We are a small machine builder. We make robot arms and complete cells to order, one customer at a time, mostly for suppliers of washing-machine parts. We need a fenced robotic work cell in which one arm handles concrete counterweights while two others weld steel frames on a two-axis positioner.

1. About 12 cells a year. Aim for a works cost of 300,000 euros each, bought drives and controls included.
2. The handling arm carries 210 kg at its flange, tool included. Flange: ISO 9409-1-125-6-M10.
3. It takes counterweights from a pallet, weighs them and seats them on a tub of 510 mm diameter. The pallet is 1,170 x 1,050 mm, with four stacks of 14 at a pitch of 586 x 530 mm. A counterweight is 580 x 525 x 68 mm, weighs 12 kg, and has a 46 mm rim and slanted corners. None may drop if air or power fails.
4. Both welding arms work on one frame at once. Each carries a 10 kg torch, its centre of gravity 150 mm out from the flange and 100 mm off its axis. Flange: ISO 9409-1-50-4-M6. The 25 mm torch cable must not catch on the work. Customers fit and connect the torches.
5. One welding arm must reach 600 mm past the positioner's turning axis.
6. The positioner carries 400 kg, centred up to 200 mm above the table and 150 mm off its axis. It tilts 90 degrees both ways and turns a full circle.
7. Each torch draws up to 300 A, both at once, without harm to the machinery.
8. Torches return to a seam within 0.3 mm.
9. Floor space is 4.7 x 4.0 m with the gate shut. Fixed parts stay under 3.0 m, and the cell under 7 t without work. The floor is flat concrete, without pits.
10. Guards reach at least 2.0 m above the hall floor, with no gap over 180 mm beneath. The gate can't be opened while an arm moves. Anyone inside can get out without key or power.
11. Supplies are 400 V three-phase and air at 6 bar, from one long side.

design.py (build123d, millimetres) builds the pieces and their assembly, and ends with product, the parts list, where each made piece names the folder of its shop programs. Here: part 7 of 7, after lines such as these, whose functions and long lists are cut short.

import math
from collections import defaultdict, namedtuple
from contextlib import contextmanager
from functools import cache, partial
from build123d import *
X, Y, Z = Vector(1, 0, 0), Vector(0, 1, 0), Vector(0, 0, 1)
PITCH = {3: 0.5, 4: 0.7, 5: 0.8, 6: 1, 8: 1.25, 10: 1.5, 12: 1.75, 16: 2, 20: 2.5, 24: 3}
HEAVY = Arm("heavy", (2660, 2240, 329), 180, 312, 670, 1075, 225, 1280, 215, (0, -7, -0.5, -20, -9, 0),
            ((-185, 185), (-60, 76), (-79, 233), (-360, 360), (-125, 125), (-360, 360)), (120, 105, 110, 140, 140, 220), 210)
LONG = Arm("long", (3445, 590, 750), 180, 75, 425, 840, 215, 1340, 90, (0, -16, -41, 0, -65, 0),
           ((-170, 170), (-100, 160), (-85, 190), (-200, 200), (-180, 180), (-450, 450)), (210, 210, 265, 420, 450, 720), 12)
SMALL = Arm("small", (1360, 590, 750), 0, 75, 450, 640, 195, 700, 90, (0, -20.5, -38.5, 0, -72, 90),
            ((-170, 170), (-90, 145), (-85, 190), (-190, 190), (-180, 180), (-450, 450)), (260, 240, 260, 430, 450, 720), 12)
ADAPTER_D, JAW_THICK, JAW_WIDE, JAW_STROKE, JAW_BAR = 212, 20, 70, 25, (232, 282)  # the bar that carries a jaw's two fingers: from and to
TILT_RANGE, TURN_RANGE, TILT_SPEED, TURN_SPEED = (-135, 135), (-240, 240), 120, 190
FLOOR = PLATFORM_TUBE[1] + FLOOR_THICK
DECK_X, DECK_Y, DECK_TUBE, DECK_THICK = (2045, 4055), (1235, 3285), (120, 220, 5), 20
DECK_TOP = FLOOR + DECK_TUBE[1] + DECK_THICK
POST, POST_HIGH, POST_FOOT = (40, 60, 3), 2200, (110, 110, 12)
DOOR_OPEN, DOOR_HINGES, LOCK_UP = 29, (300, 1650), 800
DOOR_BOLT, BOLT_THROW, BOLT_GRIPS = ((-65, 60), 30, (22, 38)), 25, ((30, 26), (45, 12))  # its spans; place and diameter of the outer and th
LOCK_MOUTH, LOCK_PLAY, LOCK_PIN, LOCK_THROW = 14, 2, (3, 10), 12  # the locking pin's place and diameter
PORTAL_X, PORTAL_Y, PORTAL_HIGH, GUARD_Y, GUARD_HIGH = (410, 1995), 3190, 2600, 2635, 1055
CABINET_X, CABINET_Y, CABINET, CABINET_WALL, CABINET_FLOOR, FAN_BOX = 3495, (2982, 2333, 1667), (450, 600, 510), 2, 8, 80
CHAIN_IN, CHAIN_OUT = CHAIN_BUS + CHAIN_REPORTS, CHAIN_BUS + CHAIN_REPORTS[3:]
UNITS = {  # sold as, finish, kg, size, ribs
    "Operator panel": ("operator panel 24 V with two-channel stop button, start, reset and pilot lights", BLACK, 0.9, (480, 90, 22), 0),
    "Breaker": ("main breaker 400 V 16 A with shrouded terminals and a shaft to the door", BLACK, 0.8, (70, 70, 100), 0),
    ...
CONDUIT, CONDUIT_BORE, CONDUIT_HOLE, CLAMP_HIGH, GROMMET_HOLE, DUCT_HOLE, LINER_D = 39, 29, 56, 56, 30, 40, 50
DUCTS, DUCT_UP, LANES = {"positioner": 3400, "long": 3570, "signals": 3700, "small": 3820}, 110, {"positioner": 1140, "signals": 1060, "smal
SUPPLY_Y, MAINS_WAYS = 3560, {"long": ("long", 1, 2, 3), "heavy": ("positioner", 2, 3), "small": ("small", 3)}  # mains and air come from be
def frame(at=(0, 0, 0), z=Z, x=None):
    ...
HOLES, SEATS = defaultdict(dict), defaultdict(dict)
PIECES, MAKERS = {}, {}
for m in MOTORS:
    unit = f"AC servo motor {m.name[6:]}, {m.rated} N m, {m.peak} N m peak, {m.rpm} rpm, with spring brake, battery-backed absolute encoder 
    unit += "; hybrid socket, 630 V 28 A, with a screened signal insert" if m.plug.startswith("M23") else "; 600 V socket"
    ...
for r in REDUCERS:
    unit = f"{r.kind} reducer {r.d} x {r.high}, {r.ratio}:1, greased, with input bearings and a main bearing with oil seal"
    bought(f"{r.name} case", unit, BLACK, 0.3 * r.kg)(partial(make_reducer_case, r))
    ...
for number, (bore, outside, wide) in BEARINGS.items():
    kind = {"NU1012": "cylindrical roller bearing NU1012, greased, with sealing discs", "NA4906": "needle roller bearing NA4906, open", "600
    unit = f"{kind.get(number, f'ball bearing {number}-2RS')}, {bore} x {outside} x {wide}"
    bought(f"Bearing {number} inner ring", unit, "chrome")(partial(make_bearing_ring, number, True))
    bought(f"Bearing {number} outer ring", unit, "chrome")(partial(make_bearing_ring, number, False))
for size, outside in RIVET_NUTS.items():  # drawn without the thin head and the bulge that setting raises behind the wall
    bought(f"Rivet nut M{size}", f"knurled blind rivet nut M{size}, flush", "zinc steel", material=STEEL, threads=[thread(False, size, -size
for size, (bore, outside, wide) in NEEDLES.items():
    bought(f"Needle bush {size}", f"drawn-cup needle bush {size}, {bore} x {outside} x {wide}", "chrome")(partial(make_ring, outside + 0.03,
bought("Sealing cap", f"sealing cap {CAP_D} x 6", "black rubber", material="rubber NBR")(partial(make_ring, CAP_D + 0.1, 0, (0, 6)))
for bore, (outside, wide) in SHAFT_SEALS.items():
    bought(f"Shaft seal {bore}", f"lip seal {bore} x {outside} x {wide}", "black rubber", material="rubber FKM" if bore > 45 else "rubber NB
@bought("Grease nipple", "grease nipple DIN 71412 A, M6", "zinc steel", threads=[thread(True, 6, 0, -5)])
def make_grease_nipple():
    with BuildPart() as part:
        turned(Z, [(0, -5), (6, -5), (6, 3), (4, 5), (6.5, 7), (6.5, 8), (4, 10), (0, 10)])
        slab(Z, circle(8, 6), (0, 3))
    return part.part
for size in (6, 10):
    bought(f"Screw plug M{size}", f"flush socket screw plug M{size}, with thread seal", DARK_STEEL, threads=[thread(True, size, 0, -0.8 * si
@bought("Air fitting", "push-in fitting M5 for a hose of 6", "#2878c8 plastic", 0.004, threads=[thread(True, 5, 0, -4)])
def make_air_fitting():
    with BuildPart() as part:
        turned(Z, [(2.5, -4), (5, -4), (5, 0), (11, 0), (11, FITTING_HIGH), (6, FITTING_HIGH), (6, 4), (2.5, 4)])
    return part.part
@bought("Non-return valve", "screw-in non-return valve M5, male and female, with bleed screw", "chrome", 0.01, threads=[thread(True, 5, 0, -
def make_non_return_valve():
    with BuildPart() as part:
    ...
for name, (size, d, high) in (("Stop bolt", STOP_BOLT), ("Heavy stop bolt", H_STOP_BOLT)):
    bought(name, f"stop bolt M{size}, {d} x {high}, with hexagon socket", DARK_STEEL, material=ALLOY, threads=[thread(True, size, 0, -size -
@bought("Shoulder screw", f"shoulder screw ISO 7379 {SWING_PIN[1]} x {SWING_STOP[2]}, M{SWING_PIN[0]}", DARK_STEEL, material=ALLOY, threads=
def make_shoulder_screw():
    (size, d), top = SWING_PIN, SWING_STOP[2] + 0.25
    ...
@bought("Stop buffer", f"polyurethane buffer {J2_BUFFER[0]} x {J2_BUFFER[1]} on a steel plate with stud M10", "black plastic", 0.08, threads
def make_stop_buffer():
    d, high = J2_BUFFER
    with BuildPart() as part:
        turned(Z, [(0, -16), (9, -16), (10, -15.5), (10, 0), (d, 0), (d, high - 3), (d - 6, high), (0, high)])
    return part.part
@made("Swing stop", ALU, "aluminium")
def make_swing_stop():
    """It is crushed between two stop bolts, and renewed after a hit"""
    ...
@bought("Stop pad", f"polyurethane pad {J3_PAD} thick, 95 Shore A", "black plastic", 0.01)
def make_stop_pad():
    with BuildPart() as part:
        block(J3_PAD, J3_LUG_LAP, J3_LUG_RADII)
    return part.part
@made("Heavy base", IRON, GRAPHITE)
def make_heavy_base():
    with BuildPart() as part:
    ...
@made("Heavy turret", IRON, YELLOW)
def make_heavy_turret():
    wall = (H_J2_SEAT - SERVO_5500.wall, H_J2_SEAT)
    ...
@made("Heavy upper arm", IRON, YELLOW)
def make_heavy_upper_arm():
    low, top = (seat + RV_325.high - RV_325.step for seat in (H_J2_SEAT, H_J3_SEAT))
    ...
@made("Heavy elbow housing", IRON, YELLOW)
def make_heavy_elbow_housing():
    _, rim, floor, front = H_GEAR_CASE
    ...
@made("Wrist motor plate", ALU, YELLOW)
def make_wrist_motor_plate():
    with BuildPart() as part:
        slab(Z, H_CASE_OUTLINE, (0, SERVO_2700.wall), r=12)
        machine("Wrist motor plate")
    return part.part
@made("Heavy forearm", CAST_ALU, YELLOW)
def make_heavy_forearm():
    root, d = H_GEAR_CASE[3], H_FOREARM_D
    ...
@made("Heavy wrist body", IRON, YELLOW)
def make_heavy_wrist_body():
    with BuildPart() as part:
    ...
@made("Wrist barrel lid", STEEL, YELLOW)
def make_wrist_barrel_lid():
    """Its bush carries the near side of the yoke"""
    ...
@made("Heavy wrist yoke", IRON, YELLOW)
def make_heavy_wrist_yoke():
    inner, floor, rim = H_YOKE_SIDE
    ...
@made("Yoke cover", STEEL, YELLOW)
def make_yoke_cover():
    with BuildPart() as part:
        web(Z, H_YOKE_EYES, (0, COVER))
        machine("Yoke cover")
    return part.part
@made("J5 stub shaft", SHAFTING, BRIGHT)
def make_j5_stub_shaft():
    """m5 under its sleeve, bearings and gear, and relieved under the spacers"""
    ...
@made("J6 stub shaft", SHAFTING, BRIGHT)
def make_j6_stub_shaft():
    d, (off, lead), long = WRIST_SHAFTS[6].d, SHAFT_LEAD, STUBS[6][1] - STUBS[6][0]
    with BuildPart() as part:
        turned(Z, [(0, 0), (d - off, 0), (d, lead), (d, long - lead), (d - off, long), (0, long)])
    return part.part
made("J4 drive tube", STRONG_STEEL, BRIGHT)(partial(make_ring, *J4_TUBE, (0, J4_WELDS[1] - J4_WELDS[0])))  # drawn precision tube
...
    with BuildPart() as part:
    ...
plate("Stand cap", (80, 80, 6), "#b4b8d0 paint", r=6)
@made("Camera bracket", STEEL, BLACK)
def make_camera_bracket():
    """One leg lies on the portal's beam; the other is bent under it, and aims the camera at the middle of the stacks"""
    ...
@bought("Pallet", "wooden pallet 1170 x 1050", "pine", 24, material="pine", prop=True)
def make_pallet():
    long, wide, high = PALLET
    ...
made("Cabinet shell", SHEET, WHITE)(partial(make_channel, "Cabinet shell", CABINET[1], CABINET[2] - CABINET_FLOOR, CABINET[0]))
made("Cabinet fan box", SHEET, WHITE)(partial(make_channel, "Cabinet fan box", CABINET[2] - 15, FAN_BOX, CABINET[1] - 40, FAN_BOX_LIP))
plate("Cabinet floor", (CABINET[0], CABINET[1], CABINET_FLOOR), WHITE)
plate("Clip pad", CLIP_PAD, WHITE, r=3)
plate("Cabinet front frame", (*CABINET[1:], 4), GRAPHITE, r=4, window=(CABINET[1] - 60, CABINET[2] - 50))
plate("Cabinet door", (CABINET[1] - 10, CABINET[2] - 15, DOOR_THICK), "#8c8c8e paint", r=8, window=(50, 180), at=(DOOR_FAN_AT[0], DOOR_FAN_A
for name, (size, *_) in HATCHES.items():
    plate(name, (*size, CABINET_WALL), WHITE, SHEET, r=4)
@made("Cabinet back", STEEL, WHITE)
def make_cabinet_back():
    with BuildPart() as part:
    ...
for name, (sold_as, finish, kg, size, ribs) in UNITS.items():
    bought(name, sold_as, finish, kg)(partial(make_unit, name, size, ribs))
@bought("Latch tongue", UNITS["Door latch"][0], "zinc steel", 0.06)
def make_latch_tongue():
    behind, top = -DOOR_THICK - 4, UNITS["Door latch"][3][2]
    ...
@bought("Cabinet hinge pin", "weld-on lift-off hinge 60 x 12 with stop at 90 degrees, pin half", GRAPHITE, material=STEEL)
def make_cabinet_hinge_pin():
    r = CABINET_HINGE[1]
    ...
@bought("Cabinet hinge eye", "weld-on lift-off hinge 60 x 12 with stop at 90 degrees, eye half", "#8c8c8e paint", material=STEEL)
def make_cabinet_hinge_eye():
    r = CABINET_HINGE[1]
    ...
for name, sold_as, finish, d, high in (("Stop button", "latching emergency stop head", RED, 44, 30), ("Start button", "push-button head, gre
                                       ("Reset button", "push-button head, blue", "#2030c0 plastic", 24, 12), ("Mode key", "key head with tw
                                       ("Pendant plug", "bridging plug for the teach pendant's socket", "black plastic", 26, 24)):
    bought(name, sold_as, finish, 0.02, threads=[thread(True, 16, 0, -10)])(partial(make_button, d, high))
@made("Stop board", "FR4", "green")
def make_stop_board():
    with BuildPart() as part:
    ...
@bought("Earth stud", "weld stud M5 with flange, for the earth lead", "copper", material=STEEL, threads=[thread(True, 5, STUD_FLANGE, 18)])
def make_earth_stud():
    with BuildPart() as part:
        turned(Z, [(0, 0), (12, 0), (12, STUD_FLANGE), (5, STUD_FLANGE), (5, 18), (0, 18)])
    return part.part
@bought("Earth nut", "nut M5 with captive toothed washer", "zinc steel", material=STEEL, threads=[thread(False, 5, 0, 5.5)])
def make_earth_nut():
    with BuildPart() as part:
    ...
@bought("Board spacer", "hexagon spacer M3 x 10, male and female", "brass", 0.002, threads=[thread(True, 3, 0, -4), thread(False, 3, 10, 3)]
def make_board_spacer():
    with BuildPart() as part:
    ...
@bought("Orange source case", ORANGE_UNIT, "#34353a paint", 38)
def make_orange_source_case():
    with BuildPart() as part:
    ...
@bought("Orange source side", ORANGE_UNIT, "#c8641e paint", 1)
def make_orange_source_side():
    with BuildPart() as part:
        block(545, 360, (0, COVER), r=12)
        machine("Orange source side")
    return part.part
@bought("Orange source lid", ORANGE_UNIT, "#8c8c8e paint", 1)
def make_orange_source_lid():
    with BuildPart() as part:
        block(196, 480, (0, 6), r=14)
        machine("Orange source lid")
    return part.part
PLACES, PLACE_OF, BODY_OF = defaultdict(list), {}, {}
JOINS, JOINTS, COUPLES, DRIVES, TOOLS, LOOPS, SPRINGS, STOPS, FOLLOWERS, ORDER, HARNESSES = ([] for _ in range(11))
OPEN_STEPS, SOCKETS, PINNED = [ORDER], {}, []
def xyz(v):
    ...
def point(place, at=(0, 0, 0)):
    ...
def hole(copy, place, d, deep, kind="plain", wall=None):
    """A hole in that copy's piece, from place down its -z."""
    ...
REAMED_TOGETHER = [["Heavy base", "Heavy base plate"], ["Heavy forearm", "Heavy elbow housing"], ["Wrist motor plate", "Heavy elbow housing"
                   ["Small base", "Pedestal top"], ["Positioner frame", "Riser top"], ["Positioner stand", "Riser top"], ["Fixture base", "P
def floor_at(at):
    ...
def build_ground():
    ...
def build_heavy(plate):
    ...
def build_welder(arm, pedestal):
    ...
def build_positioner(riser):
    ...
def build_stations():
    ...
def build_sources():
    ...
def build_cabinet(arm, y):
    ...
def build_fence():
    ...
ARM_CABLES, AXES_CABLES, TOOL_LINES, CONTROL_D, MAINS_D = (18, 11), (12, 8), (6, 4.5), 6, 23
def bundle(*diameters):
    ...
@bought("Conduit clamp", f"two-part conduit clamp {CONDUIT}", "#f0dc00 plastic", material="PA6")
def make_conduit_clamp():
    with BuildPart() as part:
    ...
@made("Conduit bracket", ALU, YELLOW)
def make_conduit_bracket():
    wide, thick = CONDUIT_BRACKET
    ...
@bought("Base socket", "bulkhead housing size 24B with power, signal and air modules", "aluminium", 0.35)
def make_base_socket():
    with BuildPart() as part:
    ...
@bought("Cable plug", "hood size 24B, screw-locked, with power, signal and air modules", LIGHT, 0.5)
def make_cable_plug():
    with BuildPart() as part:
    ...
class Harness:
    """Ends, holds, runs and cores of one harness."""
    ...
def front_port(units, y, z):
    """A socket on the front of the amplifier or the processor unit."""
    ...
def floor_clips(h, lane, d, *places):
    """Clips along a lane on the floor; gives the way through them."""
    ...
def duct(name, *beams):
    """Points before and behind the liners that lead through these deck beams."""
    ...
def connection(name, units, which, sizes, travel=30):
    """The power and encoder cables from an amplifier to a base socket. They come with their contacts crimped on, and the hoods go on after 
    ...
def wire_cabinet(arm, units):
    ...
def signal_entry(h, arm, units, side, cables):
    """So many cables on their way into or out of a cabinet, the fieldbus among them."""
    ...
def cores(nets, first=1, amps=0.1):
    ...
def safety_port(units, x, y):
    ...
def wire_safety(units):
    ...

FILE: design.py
def wire_signals(controllers):
    """Guard lock, gate station, stop chain, fieldbus, scales and camera."""
    low, lane, units = FLOOR + 9, DUCTS["signals"], controllers["long"]
    three, four = bundle(*[CONTROL_D] * 3), bundle(*[CONTROL_D] * 4)
    wire_safety(units)
    h = Harness("Door and scales")
    signal_entry(h, "long", units, "in", 4)
    h.plug("controller", units["safety"], "pluggable 3.81 20", safety_port(units, 0, 12))
    h.plug("pendant bus", units["Processor unit"], "RJ45", front_port(units, 225, 210), keyed="labels")
    h.run("long", 170, 70, "controller", cover=None)
    h.run("long", 200, 90, "pendant bus", cover=None)
    h.plug("door", "Door lock-1", "M12 8", PLACE_OF["Door lock-1"] * frame((0, 65, 24), Y))
    for name, by, y in (("gate", "M12 12", 10), ("pendant", "M12 8", -10)):
        h.plug(name, "Gate station-1", by, PLACE_OF["Gate station-1"] * frame((UNITS["Gate station"][3][0] / 2, y, 30), X))
    h.plug("scales", "Scales-1", "M12 8", PLACE_OF["Scales-1"] * frame((-240, -150, 20), -X))
    h.plug("terminal", "Scales terminal-1", "M12 12", PLACE_OF["Scales terminal-1"] * frame((-115, -10, 50), -X))
    for name, z in (("leg top", 950), ("leg foot", 200)):
        h.hold(name, "Station leg-1", PLACE_OF["Station leg-1"] * Pos(-24, 11, z), "tie")
    for name, down in (("post top", 260), ("post foot", 720)):
        h.clip(name, MOUNTS["door lock"], PLACE_OF["Door lock-1"] * Pos(0, down), three, sheet=POST[2])
    for name, out in (("gate", 20), ("pendant", 32)):
        h.run(name, 40, *[point(PLACE_OF["Door lock-1"], (-45, down, out)) for down in (-90, 130)], -50, "post top", cover=None)
    h.clip("sill", floor_at, Pos(750, 1300, FLOOR) * Rot(0, 0, -90), four)
    h.run("scales", 130, 130, "leg top", -110, 70, "terminal", 90, 200, "leg foot", -170, Vector(520, 1300, low), -100, "sill", cover=None)
    h.run("door", 50, -50, "post top", 150, -150, "post foot", 60, Vector(80, 1250, 100), Vector(190, 1250, low), Vector(400, 1290, low), -100, "sill", cover=None)
    h.run("sill", 380, Vector(1220, LANES["signals"], low), *floor_clips(h, "signals", four, 1500, 2500, 3300),
          Vector(lane, LANES["signals"], low), *duct("signals", 0), Vector(lane, 1650, 90), -190, "long", cover="ties")
    door = ("UNLOCK", "V24", "LOCKED_A", "LOCKED_B", "LOCK_FAULT", "SHUT", "GND", "UNLOCK_0V")
    h.cable("8x0.25 control cable", CONTROL_D, "door", "controller", cores=cores(door, amps=0.4))
    gate = ("V24", "TEST_A", "GATE_STOP_A", "TEST_B", "GATE_STOP_B", "GND", "GATE_RESET", "GATE_START", "AUTO", "T1", "ENABLE_A", "ENABLE_B")
    h.cable("12x0.14 control cable", CONTROL_D, "gate", "controller", cores=cores(gate, len(door) + 1))
    h.cable("Cat6", CONTROL_D, "pendant", "pendant bus")
    h.cable("Cat6", CONTROL_D, "terminal", "long bus")
    h.cable("ready-made load cell cable", CONTROL_D, "scales", "terminal")
    h.lay()

    for beam, (one, other) in enumerate((("long", "heavy"), ("heavy", "small")), 1):
        h = Harness(f"Cabinet link {beam}")
        for arm, side, ref in ((one, "out", "J6"), (other, "in", "J3")):
            signal_entry(h, arm, controllers[arm], side, 2)
            h.board(f"{arm} chain", controllers[arm]["board"], ref)
            h.run(arm, 90, 80, f"{arm} chain", cover=None)
        h.run(one, -190, Vector(lane, DECK_BEAMS[beam] - 160 + 45 * (beam - 1), DUCT_UP), *duct("signals", beam)[1:], -190, other, cover=None)
        h.cable("12x0.14 control cable", CONTROL_D, f"{one} chain", f"{other} chain", cores=cores([a if a == b else f"{a}>{b}" for a, b in zip(CHAIN_OUT, CHAIN_IN)]))
        h.cable("Cat6", CONTROL_D, f"{one} bus", f"{other} bus")
        h.lay()

    h, mast = Harness("Camera lead"), "Portal upright-2"
    signal_entry(h, "small", controllers["small"], "out", 1)
    h.plug("camera", "Camera-1", "M12 8", PLACE_OF["Camera-1"] * frame((115, 0, 40), X))
    for name, z in (("mast top", 2000), ("mast foot", 250)):
        h.clip(name, mast, PLACE_OF[mast] * frame((13, 40, z), Y, -X), CONTROL_D)
    h.clip("rear", floor_at, Pos(2900, 3360, FLOOR) * Rot(0, 0, -90), CONTROL_D)
    h.run("camera", 400, Vector(PORTAL_X[1] - 20, PORTAL_Y + 50, 2240), 80, "mast top", -500, 500, "mast foot", -100, Vector(PORTAL_X[1] + 20, 3350, low), Vector(2200, 3360, low), -200, "rear", 500,
          Vector(lane, 3400, 90), *duct("signals", 3)[::-1], Vector(3660, 3040, 110), -170, "small", cover=None)
    h.cable("Cat6", CONTROL_D, "camera", "small bus")
    h.lay()


def wire_cell(controllers):
    low, d = FLOOR + 15, bundle(*ARM_CABLES)
    h = connection("heavy", controllers["heavy"], "arm", ARM_CABLES, 200)
    h.grommet("deck", "Deck middle plate-1", Pos(3320, HEAVY.foot[1], DECK_TOP), CABINET_FLOOR, bundle(*ARM_CABLES, TOOL_LINES[0]), DUCT_HOLE, cored=True)
    hole("Deck middle plate-1", h.ports["deck"], DUCT_HOLE, DECK_THICK)
    h.end("air", frame((DUCTS["positioner"] - 30, SUPPLY_Y, low), -Y), by="open")
    h.cable("PU hose 6x4", TOOL_LINES[0], "air", "base")
    h.run("base", 125, 60, "deck", -150, -155, "entry", cover=None)
    h.run("air", 100, *[at - X * 9 for at in duct("positioner", 2, 3)[::-1]], -190, "deck", cover=None)
    h.lay()
    h = connection("long", controllers["long"], "arm", ARM_CABLES)
    h.run("base", 190, Vector(3930, 980, 800), Vector(3620, 1040, 450), Vector(DUCTS["long"], 1050, DUCT_UP), *duct("long", 0)[1:], -190, "entry", cover=None)
    h.lay()
    h = connection("positioner", controllers["long"], "axes", AXES_CABLES, 280)
    h.run("base", 100, Vector(2400, LANES["positioner"], 400), Vector(2430, LANES["positioner"], low), *floor_clips(h, "positioner", bundle(*AXES_CABLES), 2700, 3100),
          Vector(DUCTS["positioner"] - 10, LANES["positioner"] - 40, 90), *duct("positioner", 0)[1:], Vector(DUCTS["positioner"] + 10, 1600, 110), -170, "entry", cover=None)
    h.lay()
    h = connection("small", controllers["small"], "arm", ARM_CABLES)
    h.run("base", 125, Vector(905, 600, 550), Vector(920, 620, 100), Vector(1000, 870, low), Vector(1300, 900, low), *floor_clips(h, "small", d, 1650, 2500, 3400),
          Vector(DUCTS["small"], LANES["small"] - 20, 90), *duct("small", 0, 1, 2)[1:], Vector(DUCTS["small"] - 20, 2850, 110), -190, "entry", cover=None)
    h.lay()
    wire_signals(controllers)
    for arm, units in controllers.items():
        wire_cabinet(arm, units)


# ================================================================ the order of work
MOUNTS = build_ground()
CONTROLLERS = {arm: build_cabinet(arm, y) for arm, y in zip(("small", "heavy", "long"), CABINET_Y)}
build_positioner(MOUNTS["positioner"])
build_heavy(MOUNTS["heavy"])
build_welder(LONG, MOUNTS["long"])
build_welder(SMALL, MOUNTS["small"])
build_stations()
build_sources()
build_fence()
wire_cell(CONTROLLERS)
for pin_hole in PINNED:
    hole(*pin_hole)


def threads_of(name):
    return [{"male": False, "d": h.d, "pitch": PITCH[h.d], "from": xyz(h.at), "to": xyz(h.at + h.along * (h.wall or h.deep))} for h in HOLES[name].values() if h.kind == "tapped"]

def copies(name):
    piece = MAKERS[name]()
    return [place * piece for place in PLACES[name]]


def moved(arm, *angles):
    return {f"{arm.name} J{k + 1}": angle - arm.pose[k] for k, angle in enumerate(angles)}


if __name__ == "__main__":
    assembly = Compound(children=[
        *copies("Platform beam"),  # Platform beam
        *copies("Platform outer tie"),  # Platform outer tie
        *copies("Platform middle tie"),  # Platform middle tie
        *copies("Floor plate front left"),  # Floor plate front left
        *copies("Floor plate front right"),  # Floor plate front right
        *copies("Floor plate middle left"),  # Floor plate middle left
        *copies("Floor plate middle right"),  # Floor plate middle right
        *copies("Floor plate rear left"),  # Floor plate rear left
        *copies("Floor plate rear right"),  # Floor plate rear right
        *copies("Deck beam"),  # Deck beam
        *copies("Deck outer tie"),  # Deck outer tie
        *copies("Deck middle tie"),  # Deck middle tie
        *copies("Duct liner"),  # Duct liner
        *copies("Deck edge plate"),  # Deck edge plate
        *copies("Deck field plate"),  # Deck field plate
        *copies("Deck middle plate"),  # Deck middle plate
        *copies("Deck rear plate"),  # Deck rear plate
        *copies("Heavy base plate"),  # Heavy base plate
        *copies("Plinth beam"),  # Plinth beam
        *copies("Plinth tie"),  # Plinth tie
        *copies("Plinth cap"),  # Plinth cap
        *copies("Plinth plate"),  # Plinth plate
        *copies("Pedestal plinth tube"),  # Pedestal plinth tube
        *copies("Pedestal plinth plate"),  # Pedestal plinth plate
        *copies("Plinth tag plate"),  # Plinth tag plate
        *copies("Pedestal foot"),  # Pedestal foot
        *copies("Pedestal column"),  # Pedestal column
        *copies("Pedestal top"),  # Pedestal top
        *copies("Screw M16x40 with washer"),  # Screw M16x40 with washer
        *copies("Riser foot"),  # Riser foot
        *copies("Riser web"),  # Riser web
        *copies("Riser side"),  # Riser side
        *copies("Riser top"),  # Riser top
        *copies("Screw M12x35"),  # Screw M12x35
        *copies("Cabinet floor"),  # Cabinet floor
        *copies("Cabinet shell"),  # Cabinet shell
        *copies("Clip pad"),  # Clip pad
        *copies("Cabinet back"),  # Cabinet back
        *copies("Cabinet front frame"),  # Cabinet front frame
        *copies("Rivet nut M5"),  # Rivet nut M5
        *copies("Transformer"),  # Transformer
        *copies("Screw M5x14"),  # Screw M5x14
        *copies("Cabinet fan box"),  # Cabinet fan box
        *copies("Servo amplifier"),  # Servo amplifier
        *copies("Screw M5x10"),  # Screw M5x10
        *copies("Processor unit"),  # Processor unit
        *copies("Board spacer"),  # Board spacer
        *copies("Stop board"),  # Stop board
        *copies("Screw M3x8"),  # Screw M3x8
        *copies("Earth stud"),  # Earth stud
        *copies("Breaker"),  # Breaker
        *copies("Cabinet hinge pin"),  # Cabinet hinge pin
        *copies("Cabinet small hatch"),  # Cabinet small hatch
        *copies("Screw M4x10"),  # Screw M4x10
        *copies("Cabinet wide hatch"),  # Cabinet wide hatch
        *copies("Cabinet roof plate"),  # Cabinet roof plate
        *copies("Screw M8x20"),  # Screw M8x20
        *copies("Safety controller"),  # Safety controller
        *copies("Dowel 10x20"),  # Dowel 10x20
        *copies("Positioner frame"),  # Positioner frame
        *copies("Screw M16x60"),  # Screw M16x60
        *copies("Reducer 222 case"),  # Reducer 222 case
        *copies("Reducer 222 carrier"),  # Reducer 222 carrier
        *copies("Reducer 222 main bearing"),  # Reducer 222 main bearing
        *copies("Screw M8x60"),  # Screw M8x60
        *copies("Positioner cradle"),  # Positioner cradle
        *copies("Collector housing"),  # Collector housing
        *copies("Slip ring"),  # Slip ring
        *copies("Return bar"),  # Return bar
        *copies("Reducer 250 case"),  # Reducer 250 case
        *copies("Reducer 250 carrier"),  # Reducer 250 carrier
        *copies("Reducer 250 main bearing"),  # Reducer 250 main bearing
        *copies("Positioner table"),  # Positioner table
        *copies("Screw M10x30"),  # Screw M10x30
        *copies("Grease nipple"),  # Grease nipple
        *copies("Screw plug M6"),  # Screw plug M6
        *copies("Servo 1800 W stator"),  # Servo 1800 W stator
        *copies("Servo 1800 W rotor"),  # Servo 1800 W rotor
        *copies("Servo 1800 W brake"),  # Servo 1800 W brake
        *copies("Servo 1800 W encoder"),  # Servo 1800 W encoder
        *copies("Reducer 250 input gear"),  # Reducer 250 input gear
        *copies("Screw M6x18"),  # Screw M6x18
        *copies("Collector spindle"),  # Collector spindle
        *copies("Screw M6x14"),  # Screw M6x14
        *copies("Servo 2700 W stator"),  # Servo 2700 W stator
        *copies("Servo 2700 W rotor"),  # Servo 2700 W rotor
        *copies("Servo 2700 W brake"),  # Servo 2700 W brake
        *copies("Servo 2700 W encoder"),  # Servo 2700 W encoder
        *copies("Reducer 222 input gear"),  # Reducer 222 input gear
        *copies("Screw M8x25"),  # Screw M8x25
        *copies("Positioner stand"),  # Positioner stand
        *copies("Trunnion"),  # Trunnion
        *copies("Bearing NU1012 outer ring"),  # Bearing NU1012 outer ring
        *copies("Bearing NU1012 inner ring"),  # Bearing NU1012 inner ring
        *copies("Brush holder"),  # Brush holder
        *copies("Base socket"),  # Base socket
        *copies("Screw M4x12"),  # Screw M4x12
        *copies("Small battery case"),  # Small battery case
        *copies("Grommet 30x12 for 9"),  # Grommet 30x12 for 9
        *copies("Cable clip 7"),  # Cable clip 7
        *copies("Stand cover"),  # Stand cover
        *copies("Tilt motor hood"),  # Tilt motor hood
        *copies("Fixture plate"),  # Fixture plate
        *copies("Fixture post"),  # Fixture post
        *copies("Fixture base"),  # Fixture base
        *copies("Work stop"),  # Work stop
        *copies("Work pillar"),  # Work pillar
        *copies("Locating pin"),  # Locating pin
        *copies("Workpiece"),  # Workpiece
        *copies("Toggle clamp"),  # Toggle clamp
        *copies("Clamp arm"),  # Clamp arm
        *copies("Clamp grip"),  # Clamp grip
        *copies("Long clamp arm"),  # Long clamp arm
        *copies("Upright clamp arm"),  # Upright clamp arm
        *copies("Low toggle clamp"),  # Low toggle clamp
        *copies("Heavy base"),  # Heavy base
        *copies("Swing stop"),  # Swing stop
        *copies("Shoulder screw"),  # Shoulder screw
        *copies("Heavy stop bolt"),  # Heavy stop bolt
        *copies("Heavy turret"),  # Heavy turret
        *copies("Reducer 520 case"),  # Reducer 520 case
        *copies("Reducer 520 carrier"),  # Reducer 520 carrier
        *copies("Reducer 520 main bearing"),  # Reducer 520 main bearing
        *copies("Screw M12x100"),  # Screw M12x100
        *copies("Servo 5500 W stator"),  # Servo 5500 W stator
        *copies("Servo 5500 W rotor"),  # Servo 5500 W rotor
        *copies("Servo 5500 W brake"),  # Servo 5500 W brake
        *copies("Servo 5500 W encoder"),  # Servo 5500 W encoder
        *copies("Reducer 520 input gear"),  # Reducer 520 input gear
        *copies("Reducer 325 case"),  # Reducer 325 case
        *copies("Reducer 325 carrier"),  # Reducer 325 carrier
        *copies("Reducer 325 main bearing"),  # Reducer 325 main bearing
        *copies("Heavy upper arm"),  # Heavy upper arm
        *copies("Reducer 325 input gear"),  # Reducer 325 input gear
        *copies("Heavy elbow housing"),  # Heavy elbow housing
        *copies("Heavy hub cover"),  # Heavy hub cover
        *copies("Stop buffer"),  # Stop buffer
        *copies("Stop pad"),  # Stop pad
        *copies("Balancer case"),  # Balancer case
        *copies("Balancer guide"),  # Balancer guide
        *copies("Guide bush"),  # Guide bush
        *copies("Needle bush HK5022 RS"),  # Needle bush HK5022 RS
        *copies("Balancer rod"),  # Balancer rod
        *copies("Rod stud"),  # Rod stud
        *copies("Balancer eye"),  # Balancer eye
        *copies("Balancer outer spring"),  # Balancer outer spring
        *copies("Balancer middle spring"),  # Balancer middle spring
        *copies("Balancer inner spring"),  # Balancer inner spring
        *copies("Balancer piston"),  # Balancer piston
        *copies("Screw M20x60"),  # Screw M20x60
        *copies("Balancer cap"),  # Balancer cap
        *copies("Shim ring"),  # Shim ring
        *copies("Balancer pivot pin"),  # Balancer pivot pin
        *copies("Balancer rod pin"),  # Balancer rod pin
        *copies("Screw plug M10"),  # Screw plug M10
        *copies("Shaft seal 45"),  # Shaft seal 45
        *copies("J4 drive tube"),  # J4 drive tube
        *copies("J4 rear journal"),  # J4 rear journal
        *copies("J4 front journal"),  # J4 front journal
        *copies("Needle bush HK3020"),  # Needle bush HK3020
        *copies("Shaft seal 30"),  # Shaft seal 30
        *copies("Bearing 6009 outer ring"),  # Bearing 6009 outer ring
        *copies("Bearing 6009 inner ring"),  # Bearing 6009 inner ring
        *copies("Reducer 230 input gear"),  # Reducer 230 input gear
        *copies("Screw M6x14 with washer"),  # Screw M6x14 with washer
        *copies("J4 wheel"),  # J4 wheel
        *copies("Heavy forearm"),  # Heavy forearm
        *copies("Screw M10x40"),  # Screw M10x40
        *copies("Shaft seal 65"),  # Shaft seal 65
        *copies("Reducer 230 case"),  # Reducer 230 case
        *copies("Reducer 230 carrier"),  # Reducer 230 carrier
        *copies("Reducer 230 main bearing"),  # Reducer 230 main bearing
        *copies("J5 drive shaft"),  # J5 drive shaft
        *copies("Steady bush"),  # Steady bush
        *copies("Needle bush HK1712"),  # Needle bush HK1712
        *copies("Shaft seal 17"),  # Shaft seal 17
        *copies("J5 wheel"),  # J5 wheel
        *copies("J5 thrust washer"),  # J5 thrust washer
        *copies("J6 drive shaft"),  # J6 drive shaft
        *copies("J6 wheel"),  # J6 wheel

        *copies("J6 thrust washer"),  # J6 thrust washer
        *copies("Heavy wrist body"),  # Heavy wrist body
        *copies("J5 stub shaft"),  # J5 stub shaft
        *copies("J5 spline sleeve"),  # J5 spline sleeve
        *copies("Bearing 6006 outer ring"),  # Bearing 6006 outer ring
        *copies("Bearing 6006 inner ring"),  # Bearing 6006 inner ring
        *copies("J5 bearing spacer"),  # J5 bearing spacer
        *copies("Bearing NA4906 outer ring"),  # Bearing NA4906 outer ring
        *copies("Bearing NA4906 inner ring"),  # Bearing NA4906 inner ring
        *copies("J5 gear spacer"),  # J5 gear spacer
        *copies("Mitre gear large"),  # Mitre gear large
        *copies("J6 stub shaft"),  # J6 stub shaft
        *copies("J6 spline sleeve"),  # J6 spline sleeve
        *copies("Thrust cage"),  # Thrust cage
        *copies("Mitre gear small"),  # Mitre gear small
        *copies("Reducer 205 case"),  # Reducer 205 case
        *copies("Reducer 205 carrier"),  # Reducer 205 carrier
        *copies("Reducer 205 main bearing"),  # Reducer 205 main bearing
        *copies("Reducer 205 input gear"),  # Reducer 205 input gear
        *copies("Mesh shim"),  # Mesh shim
        *copies("J5 input shaft"),  # J5 input shaft
        *copies("Sealing cap"),  # Sealing cap
        *copies("Dowel 8x16"),  # Dowel 8x16
        *copies("Wrist motor plate"),  # Wrist motor plate
        *copies("J4 pinion"),  # J4 pinion
        *copies("J5 pinion"),  # J5 pinion
        *copies("J6 pinion"),  # J6 pinion
        *copies("Wrist barrel lid"),  # Wrist barrel lid
        *copies("Heavy wrist yoke"),  # Heavy wrist yoke
        *copies("Shaft cartridge"),  # Shaft cartridge
        *copies("Bearing 6003 outer ring"),  # Bearing 6003 outer ring
        *copies("Bearing 6003 inner ring"),  # Bearing 6003 inner ring
        *copies("Cross shaft"),  # Cross shaft
        *copies("Idler pin"),  # Idler pin
        *copies("Yoke gear"),  # Yoke gear
        *copies("Yoke idler"),  # Yoke idler
        *copies("Yoke cover"),  # Yoke cover
        *copies("Reducer 205 tool flange"),  # Reducer 205 tool flange
        *copies("J6 input shaft"),  # J6 input shaft
        *copies("Heavy connector plate"),  # Heavy connector plate
        *copies("Battery case"),  # Battery case
        *copies("Cable clip 18"),  # Cable clip 18
        *copies("Cable clip 26"),  # Cable clip 26
        *copies("Grommet 56x14 for 39"),  # Grommet 56x14 for 39
        *copies("Conduit bracket"),  # Conduit bracket
        *copies("Screw M6x25 with washer"),  # Screw M6x25 with washer
        *copies("Conduit clamp"),  # Conduit clamp
        *copies("Screw M6x50"),  # Screw M6x50
        *copies("Cable clip 10"),  # Cable clip 10
        *copies("Heavy J1 hood"),  # Heavy J1 hood
        *copies("Heavy J2 hood"),  # Heavy J2 hood
        *copies("Changer master"),  # Changer master
        *copies("Changer swivel"),  # Changer swivel
        *copies("Air fitting"),  # Air fitting
        *copies("Changer tool plate"),  # Changer tool plate
        *copies("Gripper adapter"),  # Gripper adapter
        *copies("Gripper body"),  # Gripper body
        *copies("Gripper slide"),  # Gripper slide
        *copies("Gripper jaw"),  # Gripper jaw
        *copies("Jaw bar"),  # Jaw bar
        *copies("Gripper finger"),  # Gripper finger
        *copies("Screw M8x30"),  # Screw M8x30
        *copies("Held counterweight"),  # Held counterweight
        *copies("Non-return valve"),  # Non-return valve
        *copies("Long base"),  # Long base
        *copies("Stop bolt"),  # Stop bolt
        *copies("Long turret"),  # Long turret
        *copies("Reducer 190 case"),  # Reducer 190 case
        *copies("Reducer 190 carrier"),  # Reducer 190 carrier
        *copies("Reducer 190 main bearing"),  # Reducer 190 main bearing
        *copies("Long upper arm"),  # Long upper arm
        *copies("Reducer 190 input gear"),  # Reducer 190 input gear
        *copies("Long elbow housing"),  # Long elbow housing
        *copies("Hub cover 190"),  # Hub cover 190
        *copies("Reducer 170 case"),  # Reducer 170 case
        *copies("Reducer 170 carrier"),  # Reducer 170 carrier
        *copies("Reducer 170 main bearing"),  # Reducer 170 main bearing
        *copies("Screw M5x40"),  # Screw M5x40
        *copies("Long forearm tube"),  # Long forearm tube
        *copies("Servo 400 W stator"),  # Servo 400 W stator
        *copies("Servo 400 W rotor"),  # Servo 400 W rotor
        *copies("Servo 400 W brake"),  # Servo 400 W brake
        *copies("Servo 400 W encoder"),  # Servo 400 W encoder
        *copies("Reducer 170 input gear"),  # Reducer 170 input gear
        *copies("Welder wrist body"),  # Welder wrist body
        *copies("Wrist knuckle"),  # Wrist knuckle
        *copies("Reducer 84 input gear"),  # Reducer 84 input gear
        *copies("Pulley shaft"),  # Pulley shaft
        *copies("Pulley 32"),  # Pulley 32
        *copies("Reducer 84 case"),  # Reducer 84 case
        *copies("Reducer 84 carrier"),  # Reducer 84 carrier
        *copies("Reducer 84 main bearing"),  # Reducer 84 main bearing
        *copies("Screw M3x25"),  # Screw M3x25
        *copies("Welder wrist head"),  # Welder wrist head
        *copies("Pinion bearing"),  # Pinion bearing
        *copies("Servo 150 W stator"),  # Servo 150 W stator
        *copies("Servo 150 W rotor"),  # Servo 150 W rotor
        *copies("Servo 150 W brake"),  # Servo 150 W brake
        *copies("Servo 150 W encoder"),  # Servo 150 W encoder
        *copies("Pulley 20"),  # Pulley 20
        *copies("J5 belt"),  # J5 belt
        *copies("Belt tensioner"),  # Belt tensioner
        *copies("Pinion shaft"),  # Pinion shaft
        *copies("Wrist reducer input gear"),  # Wrist reducer input gear
        *copies("Wrist reducer case"),  # Wrist reducer case
        *copies("Wrist reducer tool flange"),  # Wrist reducer tool flange
        *copies("Wrist reducer main bearing"),  # Wrist reducer main bearing
        *copies("J6 belt"),  # J6 belt
        *copies("Belt cover"),  # Belt cover
        *copies("Knuckle cover"),  # Knuckle cover
        *copies("Wrist head cover"),  # Wrist head cover
        *copies("Long elbow cap"),  # Long elbow cap
        *copies("Connector plate"),  # Connector plate
        *copies("Grommet 30x12 for 14"),  # Grommet 30x12 for 14
        *copies("Cable clip 13"),  # Cable clip 13
        *copies("Wrist grommet"),  # Wrist grommet
        *copies("Wrist window cover"),  # Wrist window cover
        *copies("Wrist nose plate"),  # Wrist nose plate
        *copies("Long turret hood"),  # Long turret hood
        *copies("Long cable cover"),  # Long cable cover
        *copies("Screw M16x40"),  # Screw M16x40
        *copies("Small base"),  # Small base
        *copies("Small turret"),  # Small turret
        *copies("Reducer 160 case"),  # Reducer 160 case
        *copies("Reducer 160 carrier"),  # Reducer 160 carrier
        *copies("Reducer 160 main bearing"),  # Reducer 160 main bearing
        *copies("Small upper arm"),  # Small upper arm
        *copies("Reducer 160 input gear"),  # Reducer 160 input gear
        *copies("Small elbow housing"),  # Small elbow housing
        *copies("Hub cover 160"),  # Hub cover 160
        *copies("J4 motor cap"),  # J4 motor cap
        *copies("Small J2 hood"),  # Small J2 hood
        *copies("Small J3 hood"),  # Small J3 hood
        *copies("Portal upright"),  # Portal upright
        *copies("Hammer nut"),  # Hammer nut
        *copies("Angle bracket"),  # Angle bracket
        *copies("Guard post"),  # Guard post
        *copies("Guard brace"),  # Guard brace
        *copies("Screw M6x90 with washer"),  # Screw M6x90 with washer
        *copies("Guard rail"),  # Guard rail
        *copies("Screw M8x100 with washer"),  # Screw M8x100 with washer
        *copies("Portal beam"),  # Portal beam
        *copies("Camera bracket"),  # Camera bracket
        *copies("Camera"),  # Camera
        *copies("Stand upright"),  # Stand upright
        *copies("Stand foot"),  # Stand foot
        *copies("Stand cap"),  # Stand cap
        *copies("Stand beam"),  # Stand beam
        *copies("Beam bracket"),  # Beam bracket
        *copies("Stand arm"),  # Stand arm
        *copies("Tool rest"),  # Tool rest
        *copies("Rest rib"),  # Rest rib
        *copies("Rest guide"),  # Rest guide
        *copies("Table leg"),  # Table leg
        *copies("Table top"),  # Table top
        *copies("Nest ring"),  # Nest ring
        *copies("Nest peg"),  # Nest peg
        *copies("Nest liner"),  # Nest liner
        *copies("Tub stop"),  # Tub stop
        *copies("Tub"),  # Tub
        *copies("Counterweight"),  # Counterweight
        *copies("Station leg"),  # Station leg
        *copies("Station rail"),  # Station rail
        *copies("Screw M8x65 with washer"),  # Screw M8x65 with washer
        *copies("Scales shelf"),  # Scales shelf
        *copies("Scales"),  # Scales
        *copies("Scales terminal"),  # Scales terminal
        *copies("Terminal screen"),  # Terminal screen
        *copies("Pallet"),  # Pallet
        *copies("Orange source case"),  # Orange source case
        *copies("Orange source lid"),  # Orange source lid
        *copies("Orange source side"),  # Orange source side
        *copies("Post foot"),  # Post foot
        *copies("Fence post"),  # Fence post
        *copies("Post cap"),  # Post cap
        *copies("Rivet nut M6"),  # Rivet nut M6
        *copies("Panel stile"),  # Panel stile
        *copies("Panel rail 1200"),  # Panel rail 1200
        *copies("Pane 1200"),  # Pane 1200
        *copies("Panel rail 1500"),  # Panel rail 1500
        *copies("Pane 1500"),  # Pane 1500
        *copies("Panel rail 820"),  # Panel rail 820
        *copies("Pane 820"),  # Pane 820
        *copies("Door lintel"),  # Door lintel
        *copies("Panel rail door"),  # Panel rail door
        *copies("Pane door"),  # Pane door
        *copies("Hinge eye leaf"),  # Hinge eye leaf
        *copies("Hinge pin leaf"),  # Hinge pin leaf
        *copies("Door handle"),  # Door handle
        *copies("Door bolt"),  # Door bolt
        *copies("Door lock"),  # Door lock
        *copies("Lock pin"),  # Lock pin
        *copies("Escape button"),  # Escape button
        *copies("Gate station"),  # Gate station
        *copies("Stop button"),  # Stop button
        *copies("Reset button"),  # Reset button
        *copies("Start button"),  # Start button
        *copies("Mode key"),  # Mode key
        *copies("Pendant plug"),  # Pendant plug
        *copies("Grommet 40x8 for 27"),  # Grommet 40x8 for 27
        *copies("Cable plug"),  # Cable plug
        *copies("Grommet 40x8 for 18"),  # Grommet 40x8 for 18
        *copies("Cable clip 15"),  # Cable clip 15
        *copies("Grommet 40x8 for 11"),  # Grommet 40x8 for 11
        *copies("Grommet 40x8 for 6"),  # Grommet 40x8 for 6
        *copies("Grommet 40x8 for 23"),  # Grommet 40x8 for 23
        *copies("Earth nut"),  # Earth nut
        *copies("Cabinet door"),  # Cabinet door
        *copies("Cabinet hinge eye"),  # Cabinet hinge eye
        *copies("Operator panel"),  # Operator panel
        *copies("Door fan"),  # Door fan
        *copies("Door latch"),  # Door latch
        *copies("Latch tongue"),  # Latch tongue
        *copies("Breaker handle"),  # Breaker handle
    ])

    product = {
        "name": "Handling and welding cell with three arms",
        "yearly": 12,
        "pieces": {name: {**PIECES[name], **({"threads": threads_of(name)} if threads_of(name) else {})} for name in PLACES},
        "bodies": {body: [copy for copy in BODY_OF if BODY_OF[copy] == body] for body in dict.fromkeys(BODY_OF.values())},
        "joins": JOINS, "joints": JOINTS, "couples": COUPLES, "loops": LOOPS, "springs": SPRINGS, "stops": STOPS, "followers": FOLLOWERS,
        "drives": DRIVES, "tools": TOOLS, "order": ORDER,
        "harnesses": HARNESSES,
        "stands": False, "mounted": [f"Platform beam-{k + 1}" for k in range(len(PLATFORM_BEAMS))],
        "tolerances": {"together": REAMED_TOGETHER},
        "show": [{"move": {"door": -DOOR_OPEN}, "seconds": 0.5},
                 {"move": {"door bolt": BOLT_THROW}, "seconds": 0.2},
                 {"move": {"guard lock": LOCK_THROW}, "seconds": 0.1},
                 {"move": {**moved(HEAVY, -5, -16, -25.8, 0, -80.2, -95), **moved(LONG, -11, -34, -55, 27, -58, -45), **moved(SMALL, -4, 11.5, -23.5, 33, -46, 45)}, "seconds": 1.1},
                 {"move": moved(HEAVY, -5, -14.7, -35.4, 0, -69.3, -95), "seconds": 0.4},
                 {"move": {**moved(HEAVY, 14.5, 16, 14.5, 0, -88.5, 0), **moved(LONG, 3.5, -34, -55, -27, -58, 45), **moved(SMALL, 11, 11.5, -23.5, -33, -46, 135)}, "seconds": 1.1},
                 {"move": {**moved(HEAVY, 14.5, 15.6, 0.6, 0, -75, 0), **moved(LONG, 0, -30, -30, 0, -45, 0), **moved(SMALL, 0, -15, -18, 0, -45, 90)}, "seconds": 0.6},
                 {"move": {"left jaw": JAW_STROKE, "right jaw": JAW_STROKE}, "seconds": 0.4},
                 {"move": {"left jaw": 0, "right jaw": 0, "tilt": 20, "turn": 60}, "seconds": 0.5},
                 {"move": {**moved(HEAVY, 14.5, 16, 14.5, 0, -88.5, 0), "tilt": 45, "turn": 150}, "seconds": 0.6},
                 {"move": {**moved(HEAVY, 34.7, -18.3, -21.3, 0, -87, -55), "tilt": 0, "turn": TURN_RANGE[1]}, "seconds": 0.8},
                 {"move": {**moved(HEAVY, 34.7, -18.1, -36.5, 0, -71.6, -55), **moved(LONG, -11, -34, -55, 27, -58, -45), **moved(SMALL, -4, 11.5, -23.5, 33, -46, 45)}, "seconds": 0.7}],
        "spec": {"grams": 6_190_000, "volts": 400},
    }
